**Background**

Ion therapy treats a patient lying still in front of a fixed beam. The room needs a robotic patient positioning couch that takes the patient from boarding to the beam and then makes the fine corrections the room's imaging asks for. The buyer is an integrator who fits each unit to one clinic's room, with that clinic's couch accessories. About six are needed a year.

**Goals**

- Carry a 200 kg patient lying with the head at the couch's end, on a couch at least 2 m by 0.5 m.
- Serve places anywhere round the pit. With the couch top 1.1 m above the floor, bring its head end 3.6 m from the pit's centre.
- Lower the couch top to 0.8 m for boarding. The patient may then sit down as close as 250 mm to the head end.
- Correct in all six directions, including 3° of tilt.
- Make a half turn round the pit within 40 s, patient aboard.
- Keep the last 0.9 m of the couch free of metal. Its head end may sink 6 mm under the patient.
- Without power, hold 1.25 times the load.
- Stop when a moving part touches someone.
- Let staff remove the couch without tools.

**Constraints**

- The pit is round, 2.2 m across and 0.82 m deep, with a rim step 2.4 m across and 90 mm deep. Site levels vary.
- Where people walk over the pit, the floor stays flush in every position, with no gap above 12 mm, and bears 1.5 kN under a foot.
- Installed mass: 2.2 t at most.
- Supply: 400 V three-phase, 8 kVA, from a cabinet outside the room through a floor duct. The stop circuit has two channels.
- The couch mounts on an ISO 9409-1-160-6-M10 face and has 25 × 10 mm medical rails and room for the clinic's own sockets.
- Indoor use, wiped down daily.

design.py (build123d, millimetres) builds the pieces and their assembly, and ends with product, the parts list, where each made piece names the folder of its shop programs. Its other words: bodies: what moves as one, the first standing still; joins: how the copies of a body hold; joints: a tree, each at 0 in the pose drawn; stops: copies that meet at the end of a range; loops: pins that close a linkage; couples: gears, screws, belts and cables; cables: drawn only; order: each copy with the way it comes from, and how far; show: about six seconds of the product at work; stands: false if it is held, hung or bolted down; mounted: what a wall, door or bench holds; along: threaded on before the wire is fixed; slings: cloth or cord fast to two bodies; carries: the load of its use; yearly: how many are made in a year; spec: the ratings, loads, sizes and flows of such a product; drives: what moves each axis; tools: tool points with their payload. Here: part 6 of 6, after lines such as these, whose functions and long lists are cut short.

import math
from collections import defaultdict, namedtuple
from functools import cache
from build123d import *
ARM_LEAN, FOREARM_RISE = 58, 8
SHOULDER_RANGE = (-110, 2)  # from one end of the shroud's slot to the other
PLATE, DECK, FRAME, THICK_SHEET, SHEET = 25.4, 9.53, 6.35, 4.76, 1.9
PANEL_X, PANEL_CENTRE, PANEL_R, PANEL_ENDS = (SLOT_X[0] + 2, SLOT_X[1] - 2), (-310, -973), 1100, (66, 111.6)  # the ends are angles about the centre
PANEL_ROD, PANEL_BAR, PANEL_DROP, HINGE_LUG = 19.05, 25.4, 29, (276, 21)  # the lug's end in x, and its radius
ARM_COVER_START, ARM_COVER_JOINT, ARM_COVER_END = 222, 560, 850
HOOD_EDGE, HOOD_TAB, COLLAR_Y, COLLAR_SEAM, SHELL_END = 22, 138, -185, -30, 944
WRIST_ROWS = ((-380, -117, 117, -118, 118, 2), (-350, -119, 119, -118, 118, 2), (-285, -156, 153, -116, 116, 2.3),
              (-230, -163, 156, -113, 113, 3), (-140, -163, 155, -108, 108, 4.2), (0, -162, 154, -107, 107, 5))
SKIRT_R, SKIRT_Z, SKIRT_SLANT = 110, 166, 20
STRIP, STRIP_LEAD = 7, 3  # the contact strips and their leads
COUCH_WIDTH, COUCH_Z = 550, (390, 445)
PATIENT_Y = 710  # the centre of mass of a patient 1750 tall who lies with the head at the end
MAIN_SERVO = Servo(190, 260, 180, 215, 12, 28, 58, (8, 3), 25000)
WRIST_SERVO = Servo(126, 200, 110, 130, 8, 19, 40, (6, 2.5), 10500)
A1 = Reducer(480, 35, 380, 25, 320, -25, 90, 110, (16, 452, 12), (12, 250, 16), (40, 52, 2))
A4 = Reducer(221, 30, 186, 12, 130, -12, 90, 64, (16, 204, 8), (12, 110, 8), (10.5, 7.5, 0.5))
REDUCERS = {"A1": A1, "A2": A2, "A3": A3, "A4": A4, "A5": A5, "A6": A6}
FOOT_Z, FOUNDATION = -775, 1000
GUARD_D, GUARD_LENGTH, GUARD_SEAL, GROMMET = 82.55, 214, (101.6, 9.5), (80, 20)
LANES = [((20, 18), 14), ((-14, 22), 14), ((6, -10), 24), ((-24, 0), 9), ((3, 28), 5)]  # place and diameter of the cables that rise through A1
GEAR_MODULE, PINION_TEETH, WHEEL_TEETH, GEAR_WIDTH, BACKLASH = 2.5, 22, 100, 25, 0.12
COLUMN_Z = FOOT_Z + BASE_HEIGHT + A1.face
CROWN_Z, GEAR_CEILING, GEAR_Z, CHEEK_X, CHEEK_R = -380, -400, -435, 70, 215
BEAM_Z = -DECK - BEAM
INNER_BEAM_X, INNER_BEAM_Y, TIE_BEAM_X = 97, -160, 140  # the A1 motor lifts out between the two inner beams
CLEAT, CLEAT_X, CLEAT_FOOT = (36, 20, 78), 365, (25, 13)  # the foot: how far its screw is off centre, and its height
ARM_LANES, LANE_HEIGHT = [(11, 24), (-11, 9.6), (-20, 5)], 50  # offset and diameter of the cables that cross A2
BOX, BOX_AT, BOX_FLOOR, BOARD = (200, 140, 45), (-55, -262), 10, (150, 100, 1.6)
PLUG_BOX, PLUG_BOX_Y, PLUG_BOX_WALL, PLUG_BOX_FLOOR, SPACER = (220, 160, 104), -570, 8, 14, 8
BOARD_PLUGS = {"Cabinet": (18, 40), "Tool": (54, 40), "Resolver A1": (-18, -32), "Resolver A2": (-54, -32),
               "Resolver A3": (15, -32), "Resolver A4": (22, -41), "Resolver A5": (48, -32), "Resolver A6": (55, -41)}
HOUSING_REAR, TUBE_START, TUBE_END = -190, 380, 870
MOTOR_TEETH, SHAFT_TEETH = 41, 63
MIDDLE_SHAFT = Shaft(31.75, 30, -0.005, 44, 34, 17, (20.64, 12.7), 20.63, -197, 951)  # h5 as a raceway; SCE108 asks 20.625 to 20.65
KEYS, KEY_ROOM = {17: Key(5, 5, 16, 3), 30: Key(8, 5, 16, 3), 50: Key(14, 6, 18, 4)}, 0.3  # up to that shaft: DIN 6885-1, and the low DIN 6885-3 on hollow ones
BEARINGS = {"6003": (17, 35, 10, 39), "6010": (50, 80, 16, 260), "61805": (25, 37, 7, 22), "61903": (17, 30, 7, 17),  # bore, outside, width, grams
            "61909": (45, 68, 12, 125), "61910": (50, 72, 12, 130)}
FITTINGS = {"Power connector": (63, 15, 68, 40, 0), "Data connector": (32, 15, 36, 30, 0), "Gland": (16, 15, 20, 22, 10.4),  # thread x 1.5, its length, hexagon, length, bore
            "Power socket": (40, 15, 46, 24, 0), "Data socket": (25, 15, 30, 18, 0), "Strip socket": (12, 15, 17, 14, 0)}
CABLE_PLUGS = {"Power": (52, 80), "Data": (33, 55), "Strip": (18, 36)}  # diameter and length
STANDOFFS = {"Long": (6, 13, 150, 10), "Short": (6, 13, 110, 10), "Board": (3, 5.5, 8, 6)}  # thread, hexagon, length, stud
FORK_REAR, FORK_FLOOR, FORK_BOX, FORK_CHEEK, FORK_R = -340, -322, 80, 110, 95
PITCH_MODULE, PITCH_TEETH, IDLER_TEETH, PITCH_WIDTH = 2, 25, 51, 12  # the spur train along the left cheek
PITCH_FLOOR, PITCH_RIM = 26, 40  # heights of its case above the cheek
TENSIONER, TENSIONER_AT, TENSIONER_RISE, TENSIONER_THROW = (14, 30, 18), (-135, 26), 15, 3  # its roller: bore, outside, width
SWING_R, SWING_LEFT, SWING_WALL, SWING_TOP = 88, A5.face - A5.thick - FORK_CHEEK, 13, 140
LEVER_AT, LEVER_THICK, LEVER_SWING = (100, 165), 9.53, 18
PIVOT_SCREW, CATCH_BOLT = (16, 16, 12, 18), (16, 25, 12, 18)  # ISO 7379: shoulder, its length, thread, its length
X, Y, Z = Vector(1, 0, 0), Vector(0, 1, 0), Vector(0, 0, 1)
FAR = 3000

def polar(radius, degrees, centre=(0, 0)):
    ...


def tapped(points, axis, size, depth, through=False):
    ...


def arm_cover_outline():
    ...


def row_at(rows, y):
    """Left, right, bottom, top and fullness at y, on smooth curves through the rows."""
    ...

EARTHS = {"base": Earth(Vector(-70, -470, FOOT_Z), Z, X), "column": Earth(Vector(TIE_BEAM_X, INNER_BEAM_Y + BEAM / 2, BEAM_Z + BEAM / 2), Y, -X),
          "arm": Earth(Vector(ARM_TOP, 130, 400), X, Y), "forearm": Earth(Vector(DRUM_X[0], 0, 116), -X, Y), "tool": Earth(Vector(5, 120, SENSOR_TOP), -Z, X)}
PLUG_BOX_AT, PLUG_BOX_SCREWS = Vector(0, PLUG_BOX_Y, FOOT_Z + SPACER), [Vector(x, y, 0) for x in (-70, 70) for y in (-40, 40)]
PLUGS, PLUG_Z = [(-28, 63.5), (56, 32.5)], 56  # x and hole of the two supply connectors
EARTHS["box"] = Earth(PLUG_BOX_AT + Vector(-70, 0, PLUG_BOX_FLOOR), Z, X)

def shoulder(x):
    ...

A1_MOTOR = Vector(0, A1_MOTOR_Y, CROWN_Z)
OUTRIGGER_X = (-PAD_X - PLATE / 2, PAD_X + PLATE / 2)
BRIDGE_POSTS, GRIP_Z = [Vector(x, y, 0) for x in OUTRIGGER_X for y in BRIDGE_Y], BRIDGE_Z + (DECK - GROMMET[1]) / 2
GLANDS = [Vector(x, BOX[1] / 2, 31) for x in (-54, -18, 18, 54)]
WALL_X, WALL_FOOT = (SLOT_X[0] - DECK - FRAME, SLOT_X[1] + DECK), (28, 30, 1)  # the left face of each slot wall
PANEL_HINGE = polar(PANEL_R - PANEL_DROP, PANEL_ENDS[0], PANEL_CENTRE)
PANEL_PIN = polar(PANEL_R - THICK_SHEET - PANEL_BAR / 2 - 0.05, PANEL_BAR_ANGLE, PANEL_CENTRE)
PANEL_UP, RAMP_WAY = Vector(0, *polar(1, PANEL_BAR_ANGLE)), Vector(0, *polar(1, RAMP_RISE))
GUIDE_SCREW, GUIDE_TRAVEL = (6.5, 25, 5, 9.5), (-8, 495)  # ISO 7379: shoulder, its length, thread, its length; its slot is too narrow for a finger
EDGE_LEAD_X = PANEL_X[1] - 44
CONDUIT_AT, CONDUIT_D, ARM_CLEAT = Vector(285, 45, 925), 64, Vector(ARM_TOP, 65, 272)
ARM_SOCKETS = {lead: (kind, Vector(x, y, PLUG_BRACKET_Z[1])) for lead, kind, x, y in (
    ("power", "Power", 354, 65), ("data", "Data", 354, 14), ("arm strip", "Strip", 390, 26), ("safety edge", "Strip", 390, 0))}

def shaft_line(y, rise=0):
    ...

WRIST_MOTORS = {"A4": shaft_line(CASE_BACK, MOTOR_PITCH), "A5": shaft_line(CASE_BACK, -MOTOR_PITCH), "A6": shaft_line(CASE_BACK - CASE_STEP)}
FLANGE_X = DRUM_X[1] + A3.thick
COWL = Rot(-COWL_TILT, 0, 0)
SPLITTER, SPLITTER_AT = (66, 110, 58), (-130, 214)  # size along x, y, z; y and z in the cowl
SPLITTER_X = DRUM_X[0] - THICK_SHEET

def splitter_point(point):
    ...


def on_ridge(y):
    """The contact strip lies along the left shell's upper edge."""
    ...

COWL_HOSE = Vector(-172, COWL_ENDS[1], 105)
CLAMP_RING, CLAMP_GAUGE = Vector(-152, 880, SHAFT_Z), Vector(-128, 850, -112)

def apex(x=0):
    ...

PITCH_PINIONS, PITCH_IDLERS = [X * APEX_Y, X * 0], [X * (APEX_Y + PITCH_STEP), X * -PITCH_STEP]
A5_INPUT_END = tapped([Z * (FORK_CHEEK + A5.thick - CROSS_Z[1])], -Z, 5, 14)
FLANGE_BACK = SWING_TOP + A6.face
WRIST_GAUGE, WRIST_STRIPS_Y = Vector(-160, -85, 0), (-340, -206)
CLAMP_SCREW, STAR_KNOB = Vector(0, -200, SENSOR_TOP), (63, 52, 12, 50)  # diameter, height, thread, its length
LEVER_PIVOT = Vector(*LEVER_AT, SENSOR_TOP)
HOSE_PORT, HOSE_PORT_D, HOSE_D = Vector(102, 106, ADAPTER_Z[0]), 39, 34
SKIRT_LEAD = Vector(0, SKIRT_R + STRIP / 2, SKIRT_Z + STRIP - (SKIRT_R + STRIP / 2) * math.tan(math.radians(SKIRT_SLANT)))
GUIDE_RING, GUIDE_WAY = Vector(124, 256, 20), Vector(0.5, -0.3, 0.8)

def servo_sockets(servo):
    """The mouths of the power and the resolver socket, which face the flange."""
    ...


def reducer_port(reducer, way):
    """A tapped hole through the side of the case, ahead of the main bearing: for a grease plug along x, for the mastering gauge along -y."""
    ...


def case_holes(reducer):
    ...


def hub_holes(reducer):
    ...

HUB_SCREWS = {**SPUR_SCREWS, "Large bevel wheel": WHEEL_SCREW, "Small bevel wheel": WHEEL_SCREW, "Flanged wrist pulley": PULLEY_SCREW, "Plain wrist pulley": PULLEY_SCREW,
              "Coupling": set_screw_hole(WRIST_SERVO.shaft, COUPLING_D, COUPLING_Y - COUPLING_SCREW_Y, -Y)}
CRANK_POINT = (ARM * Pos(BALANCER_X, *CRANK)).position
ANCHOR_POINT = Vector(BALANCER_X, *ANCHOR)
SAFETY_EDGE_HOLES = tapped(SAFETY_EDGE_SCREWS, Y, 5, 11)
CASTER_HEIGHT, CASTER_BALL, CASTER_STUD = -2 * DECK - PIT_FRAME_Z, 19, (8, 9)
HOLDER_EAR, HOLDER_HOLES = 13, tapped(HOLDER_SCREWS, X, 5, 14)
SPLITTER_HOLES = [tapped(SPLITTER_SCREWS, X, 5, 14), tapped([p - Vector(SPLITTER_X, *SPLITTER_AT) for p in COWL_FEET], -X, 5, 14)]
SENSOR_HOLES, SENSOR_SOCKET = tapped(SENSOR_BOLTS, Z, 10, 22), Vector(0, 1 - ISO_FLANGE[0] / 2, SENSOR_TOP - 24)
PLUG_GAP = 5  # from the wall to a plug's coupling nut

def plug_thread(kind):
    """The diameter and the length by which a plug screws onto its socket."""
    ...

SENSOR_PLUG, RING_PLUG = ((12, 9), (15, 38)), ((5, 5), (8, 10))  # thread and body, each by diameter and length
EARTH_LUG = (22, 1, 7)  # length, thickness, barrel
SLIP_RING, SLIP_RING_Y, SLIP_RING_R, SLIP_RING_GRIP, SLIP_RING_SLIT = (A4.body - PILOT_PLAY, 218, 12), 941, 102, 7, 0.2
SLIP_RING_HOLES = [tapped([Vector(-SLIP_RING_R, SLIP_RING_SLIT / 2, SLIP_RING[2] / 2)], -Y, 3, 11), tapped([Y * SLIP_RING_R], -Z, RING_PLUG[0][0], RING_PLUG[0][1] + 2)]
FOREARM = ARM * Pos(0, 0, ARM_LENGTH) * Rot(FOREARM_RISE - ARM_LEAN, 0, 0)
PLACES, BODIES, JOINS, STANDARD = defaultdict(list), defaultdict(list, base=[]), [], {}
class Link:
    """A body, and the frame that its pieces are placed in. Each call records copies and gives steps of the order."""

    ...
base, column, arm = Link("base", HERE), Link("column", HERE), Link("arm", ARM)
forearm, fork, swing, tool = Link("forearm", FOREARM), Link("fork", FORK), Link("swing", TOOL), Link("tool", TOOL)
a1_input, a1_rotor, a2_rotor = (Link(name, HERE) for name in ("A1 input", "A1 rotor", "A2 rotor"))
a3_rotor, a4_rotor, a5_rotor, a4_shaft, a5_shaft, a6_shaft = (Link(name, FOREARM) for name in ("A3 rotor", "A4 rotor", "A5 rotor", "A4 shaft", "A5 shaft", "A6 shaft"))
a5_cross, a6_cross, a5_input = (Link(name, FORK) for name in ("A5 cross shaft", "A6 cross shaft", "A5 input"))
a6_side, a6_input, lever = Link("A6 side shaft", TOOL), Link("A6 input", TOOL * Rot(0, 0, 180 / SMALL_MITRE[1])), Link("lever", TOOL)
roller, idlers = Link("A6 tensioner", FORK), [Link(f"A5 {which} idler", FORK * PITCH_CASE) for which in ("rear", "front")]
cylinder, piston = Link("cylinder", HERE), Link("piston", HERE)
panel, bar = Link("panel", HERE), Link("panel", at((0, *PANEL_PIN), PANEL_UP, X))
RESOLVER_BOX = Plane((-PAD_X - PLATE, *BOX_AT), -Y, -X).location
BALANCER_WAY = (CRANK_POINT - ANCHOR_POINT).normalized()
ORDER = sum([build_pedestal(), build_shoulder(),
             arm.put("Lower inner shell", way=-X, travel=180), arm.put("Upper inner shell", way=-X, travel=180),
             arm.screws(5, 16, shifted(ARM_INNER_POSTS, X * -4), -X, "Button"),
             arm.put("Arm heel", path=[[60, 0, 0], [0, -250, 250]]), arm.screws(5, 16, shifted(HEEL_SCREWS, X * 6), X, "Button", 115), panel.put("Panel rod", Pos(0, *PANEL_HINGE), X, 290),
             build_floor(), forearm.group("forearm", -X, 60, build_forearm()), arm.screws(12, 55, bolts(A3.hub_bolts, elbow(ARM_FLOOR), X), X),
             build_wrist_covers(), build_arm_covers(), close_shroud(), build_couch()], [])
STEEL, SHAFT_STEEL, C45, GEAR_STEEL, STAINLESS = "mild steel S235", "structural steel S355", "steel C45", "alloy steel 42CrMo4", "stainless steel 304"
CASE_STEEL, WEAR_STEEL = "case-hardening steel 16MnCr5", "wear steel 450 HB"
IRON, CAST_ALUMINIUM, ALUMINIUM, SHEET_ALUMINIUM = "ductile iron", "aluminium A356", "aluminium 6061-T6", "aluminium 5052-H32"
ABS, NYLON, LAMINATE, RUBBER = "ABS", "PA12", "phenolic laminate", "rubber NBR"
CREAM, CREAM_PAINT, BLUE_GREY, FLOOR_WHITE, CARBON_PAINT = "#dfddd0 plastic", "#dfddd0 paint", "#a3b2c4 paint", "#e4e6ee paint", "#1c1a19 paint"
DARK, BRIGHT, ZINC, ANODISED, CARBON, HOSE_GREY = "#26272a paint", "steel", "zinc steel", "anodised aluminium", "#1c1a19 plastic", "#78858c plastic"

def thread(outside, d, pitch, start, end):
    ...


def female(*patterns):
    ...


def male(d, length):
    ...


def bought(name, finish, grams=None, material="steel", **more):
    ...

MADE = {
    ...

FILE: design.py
    "Wall foot": (STEEL, CREAM_PAINT),
    "Blind rail": (STEEL, CREAM_PAINT),
    "Dome rib": (STEEL, CREAM_PAINT),
    "Upper arm": (IRON, CREAM_PAINT),
    "Outer arm shell": (ABS, CREAM),
    "Lower inner shell": (NYLON, CREAM_PAINT),
    "Upper inner shell": (NYLON, CREAM_PAINT),
    "Arm heel": (NYLON, CREAM_PAINT),
    "Forearm housing": (CAST_ALUMINIUM, CREAM_PAINT),
    "Forearm tube": (CAST_ALUMINIUM, CREAM_PAINT),
    "Gear case": (ALUMINIUM, ANODISED),
    "A4 pinion": (GEAR_STEEL, BRIGHT),
    "A5 pinion": (GEAR_STEEL, BRIGHT),
    "A4 wheel": (GEAR_STEEL, BRIGHT),
    "A5 wheel": (GEAR_STEEL, BRIGHT),
    "Outer shaft": (SHAFT_STEEL, BRIGHT),
    "Outer stub": (SHAFT_STEEL, BRIGHT),
    "Middle shaft": (SHAFT_STEEL, BRIGHT),
    "Middle stub": (CASE_STEEL, BRIGHT),
    "Inner shaft": ("hardened shaft steel", BRIGHT),
    "Stop lug": (SHAFT_STEEL, CREAM_PAINT),
    "Splitter bracket": (STEEL, DARK),
    "Right forearm shell": (ABS, CREAM),
    "Left forearm shell": (ABS, CREAM),

    "Collar": (NYLON, CREAM_PAINT),
    "Shell saddle": (NYLON, "black plastic"),
    "Hood": (NYLON, "#6c6a66 paint"),
    "Motor cap": (NYLON, CREAM_PAINT),
    "Cowl": (NYLON, "#aab3c0 paint"),
    "Hose clamp": (NYLON, CREAM_PAINT),
    "Gauge cover": (NYLON, CREAM_PAINT),
    "Fork": (IRON, CREAM_PAINT),
    "Bearing retainer": (STAINLESS, "stainless steel"),
    "Throat cover": (STEEL, CREAM_PAINT),
    "Throat gasket": (RUBBER, "black rubber"),
    "Cartridge": (C45, BRIGHT),
    "Cross shaft": (GEAR_STEEL, BRIGHT),
    "Bearing cap": (C45, BRIGHT),
    "Pitch case": (ALUMINIUM, ANODISED),
    "Pitch lid": (STAINLESS, "stainless steel"),
    "Idler stud": (GEAR_STEEL, BRIGHT),
    "Pitch idler": (GEAR_STEEL, BRIGHT),
    "Pitch pinion": (GEAR_STEEL, BRIGHT),
    "Swing body": (IRON, CREAM_PAINT),
    "Tool flange": (C45, "nickel"),
    "Right wrist shell": (NYLON, CREAM_PAINT),
    "Left wrist shell": (NYLON, CREAM_PAINT),
    "Adapter plate": (ALUMINIUM, ANODISED),
    "Coupler": (ALUMINIUM, "black anodised aluminium"),
    "Socket plate": (SHEET_ALUMINIUM, "black anodised aluminium"),
    "Release lever": (WEAR_STEEL, "nickel"),
    "Lever knob": (NYLON, "black plastic"),
    "Lever rest": (NYLON, "black plastic"),
    "Adapter cover": (NYLON, CREAM_PAINT),
    "Pendant pod": (NYLON, CREAM_PAINT),
    "Couch side": (LAMINATE, CARBON),
    "Couch head": (NYLON, CARBON_PAINT),
    "Couch foot": (NYLON, CARBON_PAINT),
    "Couch core": ("foam", "white foam"),
    "Couch insert": (ALUMINIUM, "aluminium"),
    "Side rail": (ALUMINIUM, ANODISED),
    "Ring curb": (STEEL, DARK),
    "Shell bracket": (STEEL, ZINC),
    "Plug bracket": (STEEL, ZINC),
    "Hose guide": (NYLON, CREAM_PAINT),
    "Shoulder stop pin": (GEAR_STEEL, BRIGHT),
    "Stop plate": (SHAFT_STEEL, DARK),
}
PIECES = {name: {"folder": name.lower().replace(" ", "_"), "material": material, "finish": finish} for name, (material, finish) in MADE.items()}
PIECES.update({name: {"bought": size, "finish": "zinc steel"} for name, size in STANDARD.items()})
PIECES["Sunk screw 6x16"]["finish"] = FLOOR_WHITE
TORQUE, BRAKE = {"Main": 36, "Wrist": 11}, {"Main": 70, "Wrist": 18}  # N m; the motors give three times their torque at peak
for kind, servo, kilowatts, amps in (("Main", MAIN_SERVO, 5.5, 14), ("Wrist", WRIST_SERVO, 2.5, 6)):
    name = f"AC servo motor 400 V {kilowatts} kW {TORQUE[kind]} Nm (peak {3 * TORQUE[kind]}) {amps} A with resolver, PTC thermal protector, shaft seal and 24 V spring brake {BRAKE[kind]} Nm"
    PIECES[f"{kind} motor stator"] = bought(name, "black paint", 0.75 * servo.grams)
    PIECES[f"{kind} motor rotor"] = bought(name, BRIGHT, 0.25 * servo.grams)
# The motor, the stage before the reducer, the reducer's ratio, and its rating in N m at 15 rpm.
Gearing = namedtuple("Gearing", "motor stage ratio rating")
GEARING = {"A1": Gearing("Main", WHEEL_TEETH / PINION_TEETH, 41, 3100), "A2": Gearing("Main", 1, 249, 7000), "A3": Gearing("Main", 1, 241, 4900),
           "A4": Gearing("Wrist", SHAFT_TEETH / MOTOR_TEETH, 151, 1150), "A5": Gearing("Wrist", SHAFT_TEETH / MOTOR_TEETH, 161, 1150),
           "A6": Gearing("Wrist", 1, 121, 780)}
EFFICIENCY, SLOW_DUTY = 0.8, (15 / 5) ** 0.3  # no axis here exceeds 5 rpm, where a cycloidal reducer bears so much more for the same life
for (axis, gearing), reducer in zip(GEARING.items(), REDUCERS.values()):
    name = f"{'hollow ' * (reducer in (A1, A4))}precision cycloidal reducer {gearing.ratio}:1 {gearing.rating} Nm at 15 rpm, with main bearings, sealed at input and output"
    PIECES[f"{axis} reducer case"] = bought(name, CREAM_PAINT, 1000 * reducer.kg[0], threads=female(case_holes(reducer), *[reducer_port(reducer, way) for way in (X, -X, -Y)]))
    PIECES[f"{axis} reducer output"] = bought(name, BRIGHT, 1000 * reducer.kg[1], threads=female(hub_holes(reducer)))
    PIECES[f"{axis} reducer input"] = bought(name, BRIGHT, 1000 * reducer.kg[2])
for size, (inside, outside, width, grams) in BEARINGS.items():
    for ring in ("inner", "outer"):
        PIECES[f"Bearing {size} {ring}"] = bought(f"sealed ball bearing {size}-2RS {inside} x {outside} x {width}", BRIGHT, grams / 2)
for kind, (d, _, length, stud) in STANDOFFS.items():
    PIECES[f"{kind} standoff"] = bought(f"hexagon spacer M{d} x {length}, male-female", ZINC,
                                        threads=male(d, stud) + female(tapped([Z * length], Z, d, min(2.5 * d, length - 2))))
POLES = {"Power": "28 poles 630 V 40 A", "Data": "32 poles 60 V 3 A", "Strip": "4 poles 60 V 3 A"}
FITTING_NAMES = ["keyed bulkhead connector, 36 poles 630 V 40 A", "keyed bulkhead connector, 17 poles 60 V 7 A", "cable gland",
                 *[f"keyed bulkhead connector, {poles}" for poles in POLES.values()]]
for (fitting, (d, reach, *_)), name in zip(FITTINGS.items(), FITTING_NAMES):
    PIECES[fitting] = bought(f"{name}, M{d} x 1.5", "nickel", material="aluminium", threads=[thread(True, d, 1.5, Z * 0, Z * -reach)])
    PIECES[f"{fitting} nut"] = bought(f"lock nut M{d} x 1.5", "nickel", material="brass", threads=[thread(False, d, 1.5, Z * 0, Z * 5)])
for kind, poles in POLES.items():
    d, length = plug_thread(kind)
    PIECES[f"{kind} socket"]["threads"].append(thread(True, d, 1, Z * PLUG_GAP, Z * (PLUG_GAP + length)))
    PIECES[f"{kind} plug"] = bought(f"keyed cable connector with coupling nut and cord grip, {poles}", "nickel", material="aluminium", threads=[thread(False, d, 1, Z * 0, Z * length)])
PIECES.update({
    "Large needle bearing": bought("drawn cup needle bearing HK3012", BRIGHT, 23),
    "Small needle bearing": bought("drawn cup needle bearing SCE108", BRIGHT, 9),
    "Flanged wrist pulley": bought("timing pulley 32-5M-15, bore 17, flanged", BRIGHT),
    "Plain wrist pulley": bought("timing pulley 32-5M-15, bore 17", BRIGHT),
    "Tensioner hub": bought("eccentric tensioning roller 30 x 18 with sealed bearing", BRIGHT),
    "Tensioner roller": bought("eccentric tensioning roller 30 x 18 with sealed bearing", BRIGHT),
    "Wrist belt": bought("high-torque timing belt HTD 670-5M-15", "black rubber", 39, "rubber CR"),
    "Large bevel pinion": bought("hardened mitre gear, module 3, 28 teeth, bore 30, with ground bearing seats", BRIGHT),
    "Large bevel wheel": bought("hardened mitre gear, module 3, 28 teeth, bore 17", BRIGHT),
    "Small bevel pinion": bought("hardened mitre gear, module 2.5, 20 teeth, bore 15, with ground bearing seat", BRIGHT),
    "Small bevel wheel": bought("hardened mitre gear, module 2.5, 20 teeth, bore 17", BRIGHT),
    "Coupling": bought("rigid sleeve coupling, keyed bores 5/8 inch H6 and 19", BRIGHT),
    **{f"Key {key.width}": bought(f"parallel key DIN 6885 A {key.width} x {key.height} x {key.length}", BRIGHT) for key in KEYS.values()},
    "Balancer cylinder": bought("gas-hydraulic balancer cylinder with spherical eyes, pulling 18 to 25 kN, stroke 350", DARK, 26000),
    "Balancer rod": bought("gas-hydraulic balancer cylinder with spherical eyes, pulling 18 to 25 kN, stroke 350", "chrome", 5000),
    "Pin washer": bought("shaft end washer 10.5 x 60 x 4", ZINC),
    "Blind cassette": bought("roll-up apron of slats on fabric, 308 wide, with spring cassette", CREAM_PAINT, 2200, "aluminium"),
    "Blind": bought("roll-up apron of slats on fabric, 308 wide, with spring cassette", "#8c8f92 plastic", 3000, "fabric"),
    "Cable clamp": bought("split strain relief grommet 80, for five cables", "black rubber", 95, "rubber NBR"),
    "Cable cleat": bought("split cleat for three cables", "black plastic", material="PA6"),
    "Conduit holder": bought("foot of a split conduit holder 64, with brass inserts", "black plastic", 60, "PA6", threads=female(HOLDER_HOLES)),
    "Holder cap": bought("cap of a split conduit holder 64", "black plastic", 35, "PA6"),
    "Harness splitter": bought("potted junction box with conduit socket", "black plastic", 600, "PA6", threads=female(*SPLITTER_HOLES)),
    "Buffer": bought("stop buffer 80 x 25 x 35 with steel sleeve", "black rubber", 90, "TPU"),
    "Shoulder buffer": bought("stop buffer 64 x 36 x 16, polyurethane 95 Shore A on a steel back of 6", "black rubber", 130, "TPU"),
    "Load sensor": bought("six-axis force and torque sensor 24 V, 10 kN, 3000 Nm, safe overload 12000 Nm, ISO 9409-1-160", BRIGHT, 9000,
                          threads=female(SENSOR_HOLES) + [thread(False, 12, 1, SENSOR_SOCKET, SENSOR_SOCKET + Y * (SENSOR_PLUG[0][1] + 2))]),
    "Sensor plug": bought("keyed cable connector M12, 5 poles", "black plastic", 20, "brass", threads=[thread(True, 12, 1, Z * 0, Z * -SENSOR_PLUG[0][1])]),
    "Star knob": bought("star knob screw DIN 6336 63, M12 x 50 class 8.8, with long steel hub", "black plastic", 210, threads=male(*STAR_KNOB[2:])),
    "Peel shim": bought("laminated peel shim 25 x 50 x 2, leaves of 0.05", "stainless steel", material="stainless steel"),
    "Safety edge": bought("safety edge switch 25 x 30 x 287, four-wire, 24 V, EPDM on an aluminium rail", "black rubber", 170, "aluminium", threads=female(SAFETY_EDGE_HOLES)),
    "Gauge cap": bought("push-in cap 20", "black rubber", 3, "rubber EPDM"),
    "Blanking plug": bought("push-in cap 20, grey", "#9a9da0 plastic", 3, "rubber EPDM"),
    "Dowel": {"bought": "ISO2338 8x20"},
    "Flange dowel": bought("diamond locating pin 10 x 20, hardened, shank p6, head f7", BRIGHT),
    "Spacer": bought("spacer sleeve 6.4 x 16 x 8", "aluminium", 4, "aluminium"),
    "Pad dowel": {"bought": "ISO2338 20x40"},
    "Lever stop": {"bought": "ISO2338 10x30"},
    "Large washer": bought("washer DIN 9021 5.3", ZINC),
    "Earth lug": bought("toothed earth ring terminal M5 for two wires of 6 mm2", "tin", material="copper"),
    "Guard grommet": bought("push-in grommet 76", "black rubber", 10, "rubber NBR"),
    "Guard seal": bought("radial lip seal 3.25 x 4 x 0.375 inch", "black rubber", 45, RUBBER),
    "Hub seal": bought("radial lip seal DIN 3760 30 x 40 x 7", "black rubber", 7, RUBBER),
    "Grease plug": bought("socket screw plug M8 x 8 with sealing coat", ZINC, threads=male(8, 8)),
    "Mastering gauge": bought("mastering gauge cartridge M8 with sprung pin", BRIGHT, threads=male(8, 7.5)),
    "Slip ring": bought("half of a split flat slip ring, bore 186, four tracks, 24 V 2 A", "black plastic", 110, "PA6", threads=female(*SLIP_RING_HOLES)),
    "Ring plug": bought("keyed cable connector M5, 4 poles", "black plastic", 3, "brass", threads=male(*RING_PLUG[0])),
    "Bore circlip": bought("circlip DIN 472 30 x 1.2", "blackened steel", material="spring steel", flexible=True),
    "Shaft circlip": bought("circlip DIN 471 17 x 1", "blackened steel", material="spring steel", flexible=True),
    "End washer": bought("countersunk shaft end washer 5.5 x 25 x 3.5", ZINC),
    "Large thrust washer": bought("plain thrust washer 30 x 46 x 1.5", "bronze", material="sintered bronze"),
    "Small thrust washer": bought("plain thrust washer 16 x 30 x 1.5", "bronze", material="sintered bronze"),
    "Brush block": bought("block of four sprung brushes, 24 V 2 A", "black plastic", 25, "PA6"),
    "Couch top": bought("carbon-fibre laminate sheet 3 mm, E 90 GPa along, cut to 550 x 2287", CARBON, 5750, "carbon fibre"),
    "Couch bottom": bought("carbon-fibre laminate sheet 3 mm, E 90 GPa along, cut to 550 x 2248", CARBON, 5650, "carbon fibre"),
    "Caster cup": bought("sprung ball caster 19, 30 to 70 N over 2 mm, 2 kN when solid, with stud M8", ZINC, threads=male(*CASTER_STUD)),
    "Caster ball": bought("sprung ball caster 19, 30 to 70 N over 2 mm, 2 kN when solid, with stud M8", BRIGHT),
    "Guide screw": bought("shoulder screw ISO 7379 6.5 x 25, M5", BRIGHT, threads=male(*GUIDE_SCREW[2:])),
    "Hose grommet": bought("push-in grommet 39 for conduit 34", "black rubber", 5, "rubber EPDM"),
    "Disc spring stack": bought("disc springs DIN 2093 B 31.5, four in series, free length 8.6", "blackened steel", material="spring steel"),
    "Pivot screw": bought("shoulder screw ISO 7379 16 x 16, M12", BRIGHT, threads=male(*PIVOT_SCREW[2:])),
    "Catch bolt": bought("shoulder screw ISO 7379 16 x 25, M12", BRIGHT, threads=male(*CATCH_BOLT[2:])),
})
for name, hole in {**HUB_SCREWS, "A5 reducer input": A5_INPUT_END}.items():
    PIECES[name]["threads"] = female(hole)


def hinge(name, on, moves, point, axis, **more):
    return {"name": name, "type": "hinge", "on": on.body, "moves": moves.body, "at": moves.point(point), "axis": moves.way(axis), **more}


def spindle(on, moves, point, axis):
    return hinge(moves.body, on, moves, point, axis)


def couple(follows, drive, between, ratio=None, **more):
    return {"follows": follows, "drive": drive, "between": between, **({"ratio": ratio} if ratio else {}), **more}


def through_reducer(follows, axis):
    return couple(follows, axis, [f"{axis} reducer input-1", f"{axis} reducer output-1"], GEARING[axis].ratio * (-1 if axis == "A1" else 1), unit=True)


def drive(axis, copy, speed, **more):
    """It gives what the weaker of motor and reducer gives."""
    motor, stage, ratio, rating = GEARING[axis]
    geared = TORQUE[motor] * stage * ratio * EFFICIENCY
    return {"joint": axis, "by": [f"{motor} motor stator-{copy}", f"{motor} motor rotor-{copy}"], "rated": int(min(geared, SLOW_DUTY * rating)),
            "peak": int(min(3 * geared, 2.5 * rating)), "speed": speed, "brake": True, **more}


def cable(d, *route, finish="black rubber"):
    """The route is a link with its points, then the next link. A pair is a point and the cable's direction there."""
    stops = [(link, *(p if len(tuple(p)) == 2 else (p, None))) for link, *points in route for p in points]
    world = [Vector(link.point(point)) for link, point, _ in stops]
    chords = [(b - a).normalized() for a, b in zip(world, world[1:])]
    ways = [(a + b).normalized() for a, b in zip(chords[:1] + chords, chords + chords[-1:])]
    return {"d": d, "finish": finish,
            "through": [[link.body, list(p), list(way) if given is None else link.way(given)] for (link, _, given), p, way in zip(stops, world, ways)]}


def socket(link, kind, copy, servo, which):
    """The end of a lead in a motor's power (0) or resolver (1) socket."""
    place = link.frame.inverse() * PLACES[f"{kind} motor stator"][copy - 1]
    return (place * Pos(servo_sockets(servo)[which])).position, -place.z_axis.direction


def in_connector(plug, x, z):
    return PLUG_BOX_AT + Vector(PLUGS[plug][0] + x, FITTINGS["Power connector"][1] - PLUG_BOX[1] / 2, PLUG_Z + z), Y


def out_of_box(k):
    x, down = LANES[k][0]
    return [(PLUG_BOX_AT + Vector(x, (PLUG_BOX[1] - PLUG_BOX_WALL + end * GROMMET[1]) / 2, PLUG_Z - down), Y) for end in (-1, 1)]


def up_the_axis(k):
    """Slack through the tunnel, then up the guard tube in the hollow reducer and on to the bridge: 185 degrees twist it 290 a metre."""
    (x, y), level = LANES[k][0], PLUG_BOX_AT.Z + PLUG_Z
    return [(base, ((x, -290, level - y - 25), Y), ((x, -90, level - y), Y), ((x, y, level + 90), Z)), (column, *[((x, y, GRIP_Z + rise), Z) for rise in (0, GROMMET[1])])]


def from_base(k, plug, x, z, *onward):
    return cable(LANES[k][1], (base, in_connector(plug, x, z), *out_of_box(k)), *up_the_axis(k), *onward)


def over_bridge(k, x, y):
    """A half circle from the bridge's grommet, which comes down at x, y."""
    start, end = Vector(*LANES[k][0], GRIP_Z + GROMMET[1]), Vector(x, y, GRIP_Z + GROMMET[1])
    arch = ThreePointArc(start, (start + end) / 2 + Z * ((end - start).length / 2), end)
    return [(arch @ (step / 4), arch % (step / 4)) for step in range(1, 5)]


def on_plug(name):
    return Vector(*BOARD_PLUGS[name], BOX_FLOOR + 16)


def at_gland(k, plug, way=-1):
    """Over the left outrigger and down through a gland to a plug of the resolver board, or the other way."""
    mouth, end = ((RESOLVER_BOX * Pos(p)).position for p in (GLANDS[k], on_plug(plug) + Z * 3))
    return [((-110, mouth.Y, -42), X * way), ((mouth.X, mouth.Y, -90), Z * way), (mouth - Z * 12, Z * way), (end, Z * way)][::-way]


def resolver_branch(plug):
    """One resolver's pairs leave the arm's data cable inside its gland."""
    return cable(3, (Link("column", RESOLVER_BOX), (GLANDS[3] - Y * 14, -Y), (on_plug(plug) + Vector(0, 14, 12), -Y), (on_plug(plug), -Z)))


def across_shoulder(lane):
    """Round the balancer's anchor, and from cleat to cleat in a loop about the axis A2."""
    dx, _ = ARM_LANES[lane]
    return [(column, ((26 + dx, -210, -80), X / 4 - Y - Z), ((OUTRIGGER_X[1], dx - 300, -138), X - Y / 3 - Z / 5), ((265, dx - 300, -140), X),
             *[((CLEAT_X, INNER_BEAM_Y + end, BEAM_Z - LANE_HEIGHT + dx), Y) for end in (-15, 15)], (370 - dx, 60, -165), ((370 - dx, 240, -185), Y)),
            (arm, (368 - dx, 60, -130), (365 - dx, 125, 30), *[(ARM_CLEAT + Vector(LANE_HEIGHT - dx, 0, end), Z) for end in (-15, 15)])]


def up_the_arm(lane):
    dx, _ = ARM_LANES[lane]
    return [(arm, (348 - dx, 60, 610), (322 - dx, 55, 740)), *elbow_conduit(dx)]


def in_socket(lead):
    kind, point = ARM_SOCKETS[lead]
    return point - Z * FITTINGS[f"{kind} socket"][1], Z


def from_plug(lead):
    kind, point = ARM_SOCKETS[lead]
    return point + Z * (PLUG_GAP + CABLE_PLUGS[kind][1]), Z


def strip_branch(lead):
    """From the back of the data socket round to a strip's socket."""
    start, (end, way) = in_socket("data")[0] + X * 9, in_socket(lead)
    return cable(STRIP_LEAD, (arm, (start, -Z), ((start + end) / 2 - Z * 15, end - start), (end, way)))


def elbow_conduit(dx=0):
    return [(arm, (CONDUIT_AT - X * dx, Z)),
            (forearm, (282 - dx, -10, 110), (245 - 0.7 * dx, -12, 205 - 0.7 * dx), (150, -8, 258 - dx), (splitter_point(Z * -dx), -X))]


def from_splitter(x, y):
    return splitter_point(Vector(x, y, -SPLITTER[2] / 2)), -COWL.z_axis.direction


def wrist_lead(copy, which, start, *way):
    end, x = socket(forearm, "Wrist", copy, WRIST_SERVO, which), -97 - 11 * which
    return cable((10, 7)[which], (forearm, from_splitter(x - SPLITTER_X, start), *[(x, y, z) for y, z in way], ((x, end[0].Y + 70, end[0].Z), -Y), end))


def tool_conduit():
    return [(Link("forearm", FOREARM * COWL), ((SPLITTER_X - SPLITTER[0] / 2, SPLITTER_AT[0] + SPLITTER[1] / 2, SPLITTER_AT[1]), Y), (-125, 70, 190), (COWL_HOSE, Y - Z / 4)),
            (forearm, (-165, 430, -95), (-156, 660, -72), (CLAMP_RING - Y * 30, Y), (CLAMP_RING + Y * 20, Y)), (fork, (-188, -270, 5), (-205, -100, 15)),
            (tool, (-200, 60, 10), (-140, 215, -10), (20, 290, -45), (GUIDE_RING - GUIDE_WAY * 18, GUIDE_WAY), (GUIDE_RING + GUIDE_WAY * 18, GUIDE_WAY), (128, 170, 125), (HOSE_PORT - Z * 8, Z))]


def lug(name, way=-1):
    """Into an earth lug, or out of it."""
    point, axis, out = EARTHS[name]
    return point + out * EARTH_LUG[0] + axis * (EARTH_LUG[2] / 2), out * way


def earth_wire(*route):
    return cable(LANES[4][1], *route, finish="#9bb820 plastic")


def on_wrist(x, y):
    left, right, _, top, fullness = row_at(WRIST_ROWS, min(y, 0))
    radius = top * (1 - abs((2 * x - left - right) / (right - left)) ** fullness) ** (1 / fullness) + STRIP / 2
    return x, y, math.sqrt(radius ** 2 - max(y, 0) ** 2)


def wrist_strips(start, *way):
    """One on each shell, from the seam."""
    return [cable(STRIP, (fork, (on_wrist(0, start), X * side), *[on_wrist(side * x, y) for x, y in way])) for side in (1, -1)]


def ridge_to_splitter(x):
    return (x, 330, 76), (x - 52, 200, 100), (x - 54, 110, 130), (from_splitter(x - 54 - SPLITTER_X, 38)[0], COWL.z_axis.direction)


def arm_strip():
    """Along the back of the upper arm, which comes down over the tail panel."""
    back = max(arm_cover_outline().edges().filter_by_position(Axis.X, -FAR, 0), key=lambda edge: edge.length)
    spots = sorted((back @ (k / 12) for k in range(13)), key=lambda p: p.Y)
    return [(320, -107, 340), (320, -84, 480)] + [(320, p.X - STRIP / 2, p.Y) for p in spots if ARM_COVER_JOINT - 20 < p.Y < ARM_COVER_END]


# Rails, all from the control cabinet, which holds the main switch, the fuses, the six servo drivers, the brake outputs and the stop circuit that cuts them:
#   400 V three-phase from each driver: A1 to A3 14 A (peak 42) on 4 mm2; A4 to A6 6 A (peak 18) on 1.5 mm2; each lead has an earth core
#   Protective earth, 6 mm2: from the power connector to its box, the foundation plate, the disc's carrier, the upper arm, the forearm and the couch's adapter
#   24 V brakes, A1 to A3 1.3 A and A4 to A6 1 A each, on a pair in each motor's lead; 24 V electronics, 0.7 A, in the data cable
# A1, A2 motor and brake: a lead each from the power connector. A3 to A6: the power cable to its socket on the upper arm, the splitter's tail from the plug there, then a lead each.
# Resolvers and winding thermistors go to the resolver board: A1 and A2 by a lead each, A3 to A6 by the splitter, the data plug on the upper arm and the arm's data cable.
# Load sensor: supply and an RS-485 line of its own from the resolver board, by the arm's data cable and its plugged lead in the tool conduit.
# Contact strips (self-adhesive) and the tail panel's safety edge: four cores each, both electrodes in series from one to the next. Those of upper arm and panel are plugged
#   on the upper arm, the others go to the splitter, the wrist's over the slip ring at A4. The resolver board evaluates them: a touch or a broken core opens both stop channels.
# The cables through A1 are torsion cables for 360 degrees a metre.
# Resolver board: supply, RS-485 and the two stop channels by the data cable from the data connector; each of its two controllers can open one channel as well.
#   They do so at the ends of travel too, and before forearm or wrist comes within 120 of the disc or the room's floor.
CABLES = [
    from_base(0, 0, 16, -16, (column, *over_bridge(0, 88, -48), ((84, 25, -270), -Z), ((75, 15, -303), -X - Y - Z * 1.4), ((52, -9, -317), -X - Y), ((29, -32, -303), -X - Y + Z * 1.4), socket(column, "Main", 1, MAIN_SERVO, 0))),
    from_base(1, 0, -16, -12, (column, ((-38, 72, 95), Y - X / 2), (-88, 190, 15), ((-100, 290, -45), Y - X / 2), socket(column, "Main", 2, MAIN_SERVO, 0))),
    from_base(2, 0, 4, 16, (column, *over_bridge(2, 30, -170), ((30, -170, 10), -Z)), *across_shoulder(0), (arm, in_socket("power"))),
    cable(ARM_LANES[0][1], (arm, from_plug("power")), *up_the_arm(0)),
    from_base(3, 1, 0, 0, (column, *over_bridge(3, -72, -73), *at_gland(2, "Cabinet"))),
    cable(7, (column, (socket(column, "Main", 1, MAIN_SERVO, 1)[0], -Z), ((-48, -40, -312), -X), ((-76, -38, -274), Z), ((-70, -40, -100), Z), *at_gland(1, "Resolver A1"))),
    cable(7, (column, *at_gland(0, "Resolver A2", 1), (-62, 30, -40), (-80, 170, -20), (-90, 290, -8), socket(column, "Main", 2, MAIN_SERVO, 1))),
    cable(ARM_LANES[1][1], (column, *at_gland(3, "Tool", 1), (-30, -120, -55)), *across_shoulder(1), (arm, in_socket("data"))),
    cable(ARM_LANES[1][1], (arm, from_plug("data")), *up_the_arm(1)),
    *[resolver_branch(f"Resolver A{k}") for k in range(3, 7)],
    cable(CONDUIT_D, *elbow_conduit(), finish=HOSE_GREY),
    *[cable(d, (forearm, from_splitter(-22, y), ((-76, 20 - 40 * which, 160), -Z), socket(forearm, "Main", 3, MAIN_SERVO, which))) for which, (d, y) in enumerate(((12, 44), (7, 28)))],
    *[wrist_lead(1, which, -20, (-62, 168), (-120, 142), (-215, 132)) for which in (0, 1)],
    *[wrist_lead(3, which, -5, (-50, 166), (-110, 130), (-190, 90), (-228, 5)) for which in (0, 1)],
    *[wrist_lead(2, which, 10, (-36, 154), (-95, 112), (-160, 55), (-172, -120), (-192, -168), (-228, -188)) for which in (0, 1)],
    cable(HOSE_D, *tool_conduit(), (tool, (HOSE_PORT + Z * 8, Z)), finish=HOSE_GREY),
    cable(6, *tool_conduit(), (tool, (HOSE_PORT + Z * 8, Z), *[((x, y, SENSOR_SOCKET.Z), way) for x, y, way in ((106, 80, -Y), (116, -30, -Y), (60, -140, -X - Y), (22, -160, -X))],
                               (SENSOR_SOCKET - Y * SENSOR_PLUG[1][1], Y))),
    cable(STRIP, (arm, *arm_strip())),
    cable(STRIP_LEAD, (arm, from_plug("arm strip"), (375, 0, 600), ((335, -60, ARM_COVER_END - 10), Z), ((318, -98, ARM_COVER_END + 22), -Y), ((320, -126, ARM_COVER_END), -Z), arm_strip()[-1])),
    cable(STRIP_LEAD, (arm, from_plug("safety edge"), ((396, -15, 456), -Y), ((402, -30, 440), -Z), ((EDGE_LEAD_X, -30, 260), -Z), ((EDGE_LEAD_X, -95, 215), -Y)),
          (panel, (EDGE_LEAD_X, 122, -36), (EDGE_LEAD_X, 72, 0), (EDGE_LEAD_X, 35, 52), *[(EDGE_LEAD_X, *polar(PANEL_R - THICK_SHEET - 2 * STRIP_LEAD, turn, PANEL_CENTRE)) for turn in range(74, 110, 7)]),
          (bar, ((EDGE_LEAD_X, PANEL_BAR / 2, 0), -Y), ((EDGE_LEAD_X, -PANEL_BAR / 2, 0), -Y))),
    strip_branch("arm strip"), strip_branch("safety edge"),
    cable(STRIP, (forearm, *[on_ridge(y) for y in range(TUBE_START, SHELL_END, 80)])),
    cable(STRIP_LEAD, (forearm, (on_ridge(TUBE_START), -Z), (on_ridge(TUBE_START) - Z * 6, -Z), (on_ridge(TUBE_START) - Y * 10 - Z * 16, -Y), *ridge_to_splitter(-8))),
    cable(STRIP_LEAD, (forearm, *[(shaft_line(y, rise), -Y) for y, rise in ((SLIP_RING_Y - RING_PLUG[1][1], SLIP_RING_R), (903, 113), (820, 113), (500, 113), (405, 125))], *ridge_to_splitter(-3))),
    *wrist_strips(WRIST_STRIPS_Y[0], (24, -340), (48, -334), (80, -300), (112, -235), (124, -140), *[(125, y) for y in (-40, 0, 25, 50, 70)]),
    *wrist_strips(WRIST_STRIPS_Y[1], (55, -189), (92, -152), *[(104, y) for y in (-100, -30, 0, 30, 55, 78)]),
    cable(STRIP_LEAD, (fork, (0, WRIST_STRIPS_Y[0], FORK_BOX + 27), on_wrist(0, WRIST_STRIPS_Y[0]))),
    cable(STRIP_LEAD, (fork, *[((0, y, FORK_BOX + 16), Y) for y in (-324, WRIST_STRIPS_Y[1] - 11)], ((0, WRIST_STRIPS_Y[1], FORK_BOX + 27), Z), on_wrist(0, WRIST_STRIPS_Y[1]))),
    cable(STRIP_LEAD, *tool_conduit(), (tool, (HOSE_PORT + Z * 8, Z), ((60, 110, 258), -X), ((0, 103, 235), -Z), ((0, 100, SKIRT_LEAD.Z + 11), -Z), (SKIRT_LEAD - Y * 2, Y), (SKIRT_LEAD, Y))),
    cable(STRIP, (tool, *[(x, y, SKIRT_Z + STRIP - y * math.tan(math.radians(SKIRT_SLANT))) for x, y in [polar(SKIRT_R + STRIP / 2, 90 + 15 * k) for k in range(25)]])),
    earth_wire((base, in_connector(0, 0, -24), lug("box"))),
    earth_wire((base, lug("box", 1), *out_of_box(4), lug("base"))),
    earth_wire((base, lug("base", 1), ((-10, -430, FOOT_Z + 8), Y)), *up_the_axis(4),
               (column, *over_bridge(4, 25, 92), ((45, 40, -35), -Y), ((62, -85, -48), -Y), lug("column"))),
    earth_wire((column, lug("column", 1), (lug("column")[0] - X * 35, -X)), *across_shoulder(2), (arm, (376, 100, 335), (350, 160, 352), ((326, 178, 380), Z), lug("arm"))),
    earth_wire((arm, lug("arm", 1), ((326, 176, 424), Z), (362, 115, 510)), *up_the_arm(2)),
    earth_wire((forearm, from_splitter(-9, 50), ((-56, 62, 150), -Z), lug("forearm"))),
    earth_wire(*tool_conduit(), (tool, (HOSE_PORT + Z * 8, Z), ((75, 112, 266), Z / 3 - X), lug("tool"))),
]
ORIGIN = (0, 0, 0)

WRIST_BEND = 90 - FOREARM_RISE
product = {
    "name": "Robotic patient positioner",
    "yearly": 6,
    "pieces": PIECES,
    "bodies": dict(BODIES),
    # Round dowels are m6 in reamed or bored holes, and are drawn at their nominal size
    # The centre gear, the shafts' stubs and the coupling are shrunk on warm, so that no bearing takes a press's force
    # Cap screws are class 12.9, and all screws in metal but the earth screws get threadlocker.
    "joins": JOINS,
    "joints": [
        # The elbow's hose is free of all posts up to A3 = 170; the arm is straight at 140.
        hinge("A1", base, column, Z * COLUMN_Z, Z, range=[-185, 185]),
        hinge("A2", column, arm, X * CHEEK_X, X, range=list(SHOULDER_RANGE)),  # a buffer stands just beyond each end
        hinge("A3", arm, forearm, X * FLANGE_X, X, range=[-15, 254]),  # the dog meets its buffer just beyond the upper end
        hinge("A4", forearm, fork, Y * FORK_REAR, Y, range=[-350, 350]),
        hinge("A5", fork, swing, ORIGIN, X, range=[-125 - WRIST_BEND, 125 - WRIST_BEND]),
        hinge("A6", swing, tool, Z * FLANGE_BACK, Z, range=[-350, 350]),
        spindle(column, a1_input, Z * GEAR_Z, Z), spindle(column, a1_rotor, A1_MOTOR, Z), spindle(column, a2_rotor, shoulder(0), X),
        spindle(forearm, a3_rotor, ORIGIN, X), spindle(forearm, a4_rotor, WRIST_MOTORS["A4"], Y), spindle(forearm, a5_rotor, WRIST_MOTORS["A5"], Y),
        spindle(forearm, a4_shaft, shaft_line(HOUSING_REAR), Y), spindle(fork, a5_shaft, shaft_line(MIDDLE_SHAFT.front), Y),
        spindle(fork, a6_shaft, shaft_line(MIDDLE_SHAFT.front), Y),
        spindle(fork, a5_cross, apex(-FORK_BOX), X), spindle(fork, a6_cross, apex(FORK_BOX), X), spindle(fork, a5_input, X * -FORK_CHEEK, X),
        spindle(swing, a6_side, X * FORK_BOX, X), spindle(swing, a6_input, Z * SWING_TOP, Z),
        spindle(fork, roller, (FORK_CHEEK + TENSIONER_RISE, *TENSIONER_AT), X), *[spindle(fork, idler, p + Z * PITCH_FLOOR, -Z) for idler, p in zip(idlers, PITCH_IDLERS)],
        hinge("balancer swing", column, cylinder, ANCHOR_POINT, X),
        {"name": "balancer stroke", "type": "slide", "on": "cylinder", "moves": "piston", "at": column.point(ANCHOR_POINT), "axis": list(BALANCER_WAY)},
        hinge("tail panel", arm, panel, (HINGE_LUG[0], *PANEL_HINGE), X),
        # With the star knob undone and the lever open, the couch slides forward and lifts off.
        hinge("release", tool, lever, LEVER_PIVOT, Z, range=[0, LEVER_SWING], holds_by=["Disc spring stack-1", "Release lever-1"]),
    ],
    "stops": [{"joint": "release", "at": 0, "between": ["Release lever-1", "Lever stop-1"]},
              {"joint": "release", "at": LEVER_SWING, "between": ["Release lever-1", "Lever stop-2"]}],
    "loops": [{"between": ["piston", "arm"], "at": column.point(CRANK_POINT), "axis": [1, 0, 0]},
              {"between": ["column", "panel"], "type": "slot", "at": column.point((WALL_X[0] + FRAME / 2, *PANEL_PIN)), "axis": [1, 0, 0], "along": list(RAMP_WAY)}],
    # Each train is given for its own axis alone; the controller cancels what A4 adds to A5, and both add to A6
    "couples": [
        through_reducer("A1 input", "A1"), couple("A1 rotor", "A1 input", ["Pinion-1", "Centre gear-1"], -WHEEL_TEETH / PINION_TEETH),
        through_reducer("A2 rotor", "A2"), through_reducer("A3 rotor", "A3"),
        through_reducer("A4 shaft", "A4"), couple("A4 rotor", "A4 shaft", ["A4 pinion-1", "A4 wheel-1"], -SHAFT_TEETH / MOTOR_TEETH),
        through_reducer("A5 input", "A5"), couple("A5 front idler", "A5 input", ["Pitch idler-2", "Pitch pinion-2"], -PITCH_TEETH / IDLER_TEETH),
        couple("A5 rear idler", "A5 front idler", ["Pitch idler-1", "Pitch idler-2"], -1),
        couple("A5 cross shaft", "A5 rear idler", ["Pitch pinion-1", "Pitch idler-1"], -IDLER_TEETH / PITCH_TEETH),
        couple("A5 shaft", "A5 cross shaft", ["Large bevel pinion-1", "Large bevel wheel-1"], -1),
        couple("A5 rotor", "A5 shaft", ["A5 pinion-1", "A5 wheel-1"], -SHAFT_TEETH / MOTOR_TEETH),
        through_reducer("A6 input", "A6"), couple("A6 side shaft", "A6 input", ["Small bevel wheel-3", "Small bevel wheel-2"], -1),
        couple("A6 cross shaft", "A6 side shaft", ["Flanged wrist pulley-1", "Plain wrist pulley-1"], belt="Wrist belt-1"),
        couple("A6 shaft", "A6 cross shaft", ["Small bevel pinion-1", "Small bevel wheel-1"], 1),
        couple("A6 tensioner", "A6 cross shaft", ["Tensioner roller-1", "Flanged wrist pulley-1"], belt="Wrist belt-1", crossed=True),
    ],
    # Speeds are those with a patient aboard. The balancer takes up to 5.7 kN m off A2, which leaves its motor 5.3 kN m at most with the couch level in front, at working height.
    # The brake of A2 holds the loaded arm in every pose, also when the balancer has lost its gas.
    # Load chart of the wrist: the couch and a patient of 200 kg with the head at its end ask 1.47 kN m of A4 or A5, which are rated 1.6. The load sensor bars treatment
    # moves above that; the same patient sitting at y = 1300 asks 2.6 kN m, which is under the reducers' peak and is held by the brakes (4.2 and 4.5 kN m).
    # At 1.25 times that patient A4 and A5 bear about 3.2 kN m, above their reducers' peak of 2.9: larger ones must replace them before release.
    # The A6 motor turns with A5 as well as with A4
    "drives": [drive("A1", 1, 6), drive("A2", 2, 5), drive("A3", 3, 5), drive("A4", 1, 6), drive("A5", 2, 6, **{"with": "A4"}), drive("A6", 3, 6, **{"with": "A4"})],
    "tools": [{"on": "Couch top-1", "at": tool.point((0, PATIENT_Y, COUCH_Z[1])), "payload_kg": 200}],
    "slings": [["Blind-1", "column", "arm"]],  # it rolls up in its cassette, and does not fold
    "cables": CABLES,
    "order": ORDER,
    "show": [{"move": {"A2": -40, "A3": 18, "A5": 22}, "seconds": 1.5},
             {"move": {"A1": 35, "A2": -72, "A3": 54, "A5": 18, "A6": -70}, "seconds": 2},
             {"move": {"A4": 10, "A5": 24}, "seconds": 1},
             {"move": {"A1": 0, "A2": 0, "A3": 0, "A4": 0, "A5": 0, "A6": 0}, "seconds": 2}],
    "carries": [{"on": ["Couch top-1"], "newtons": 2000}],
    "stands": False,
    "mounted": ["Foundation plate-1", *[f"Pit frame-{k}" for k in range(1, 5)]],  # their anchors belong to the pit
    "spec": {"grams": 1700000, "volts": 400, "watts": 8000, "mates": [["Tool flange-1", "PCD 160"]]},
}
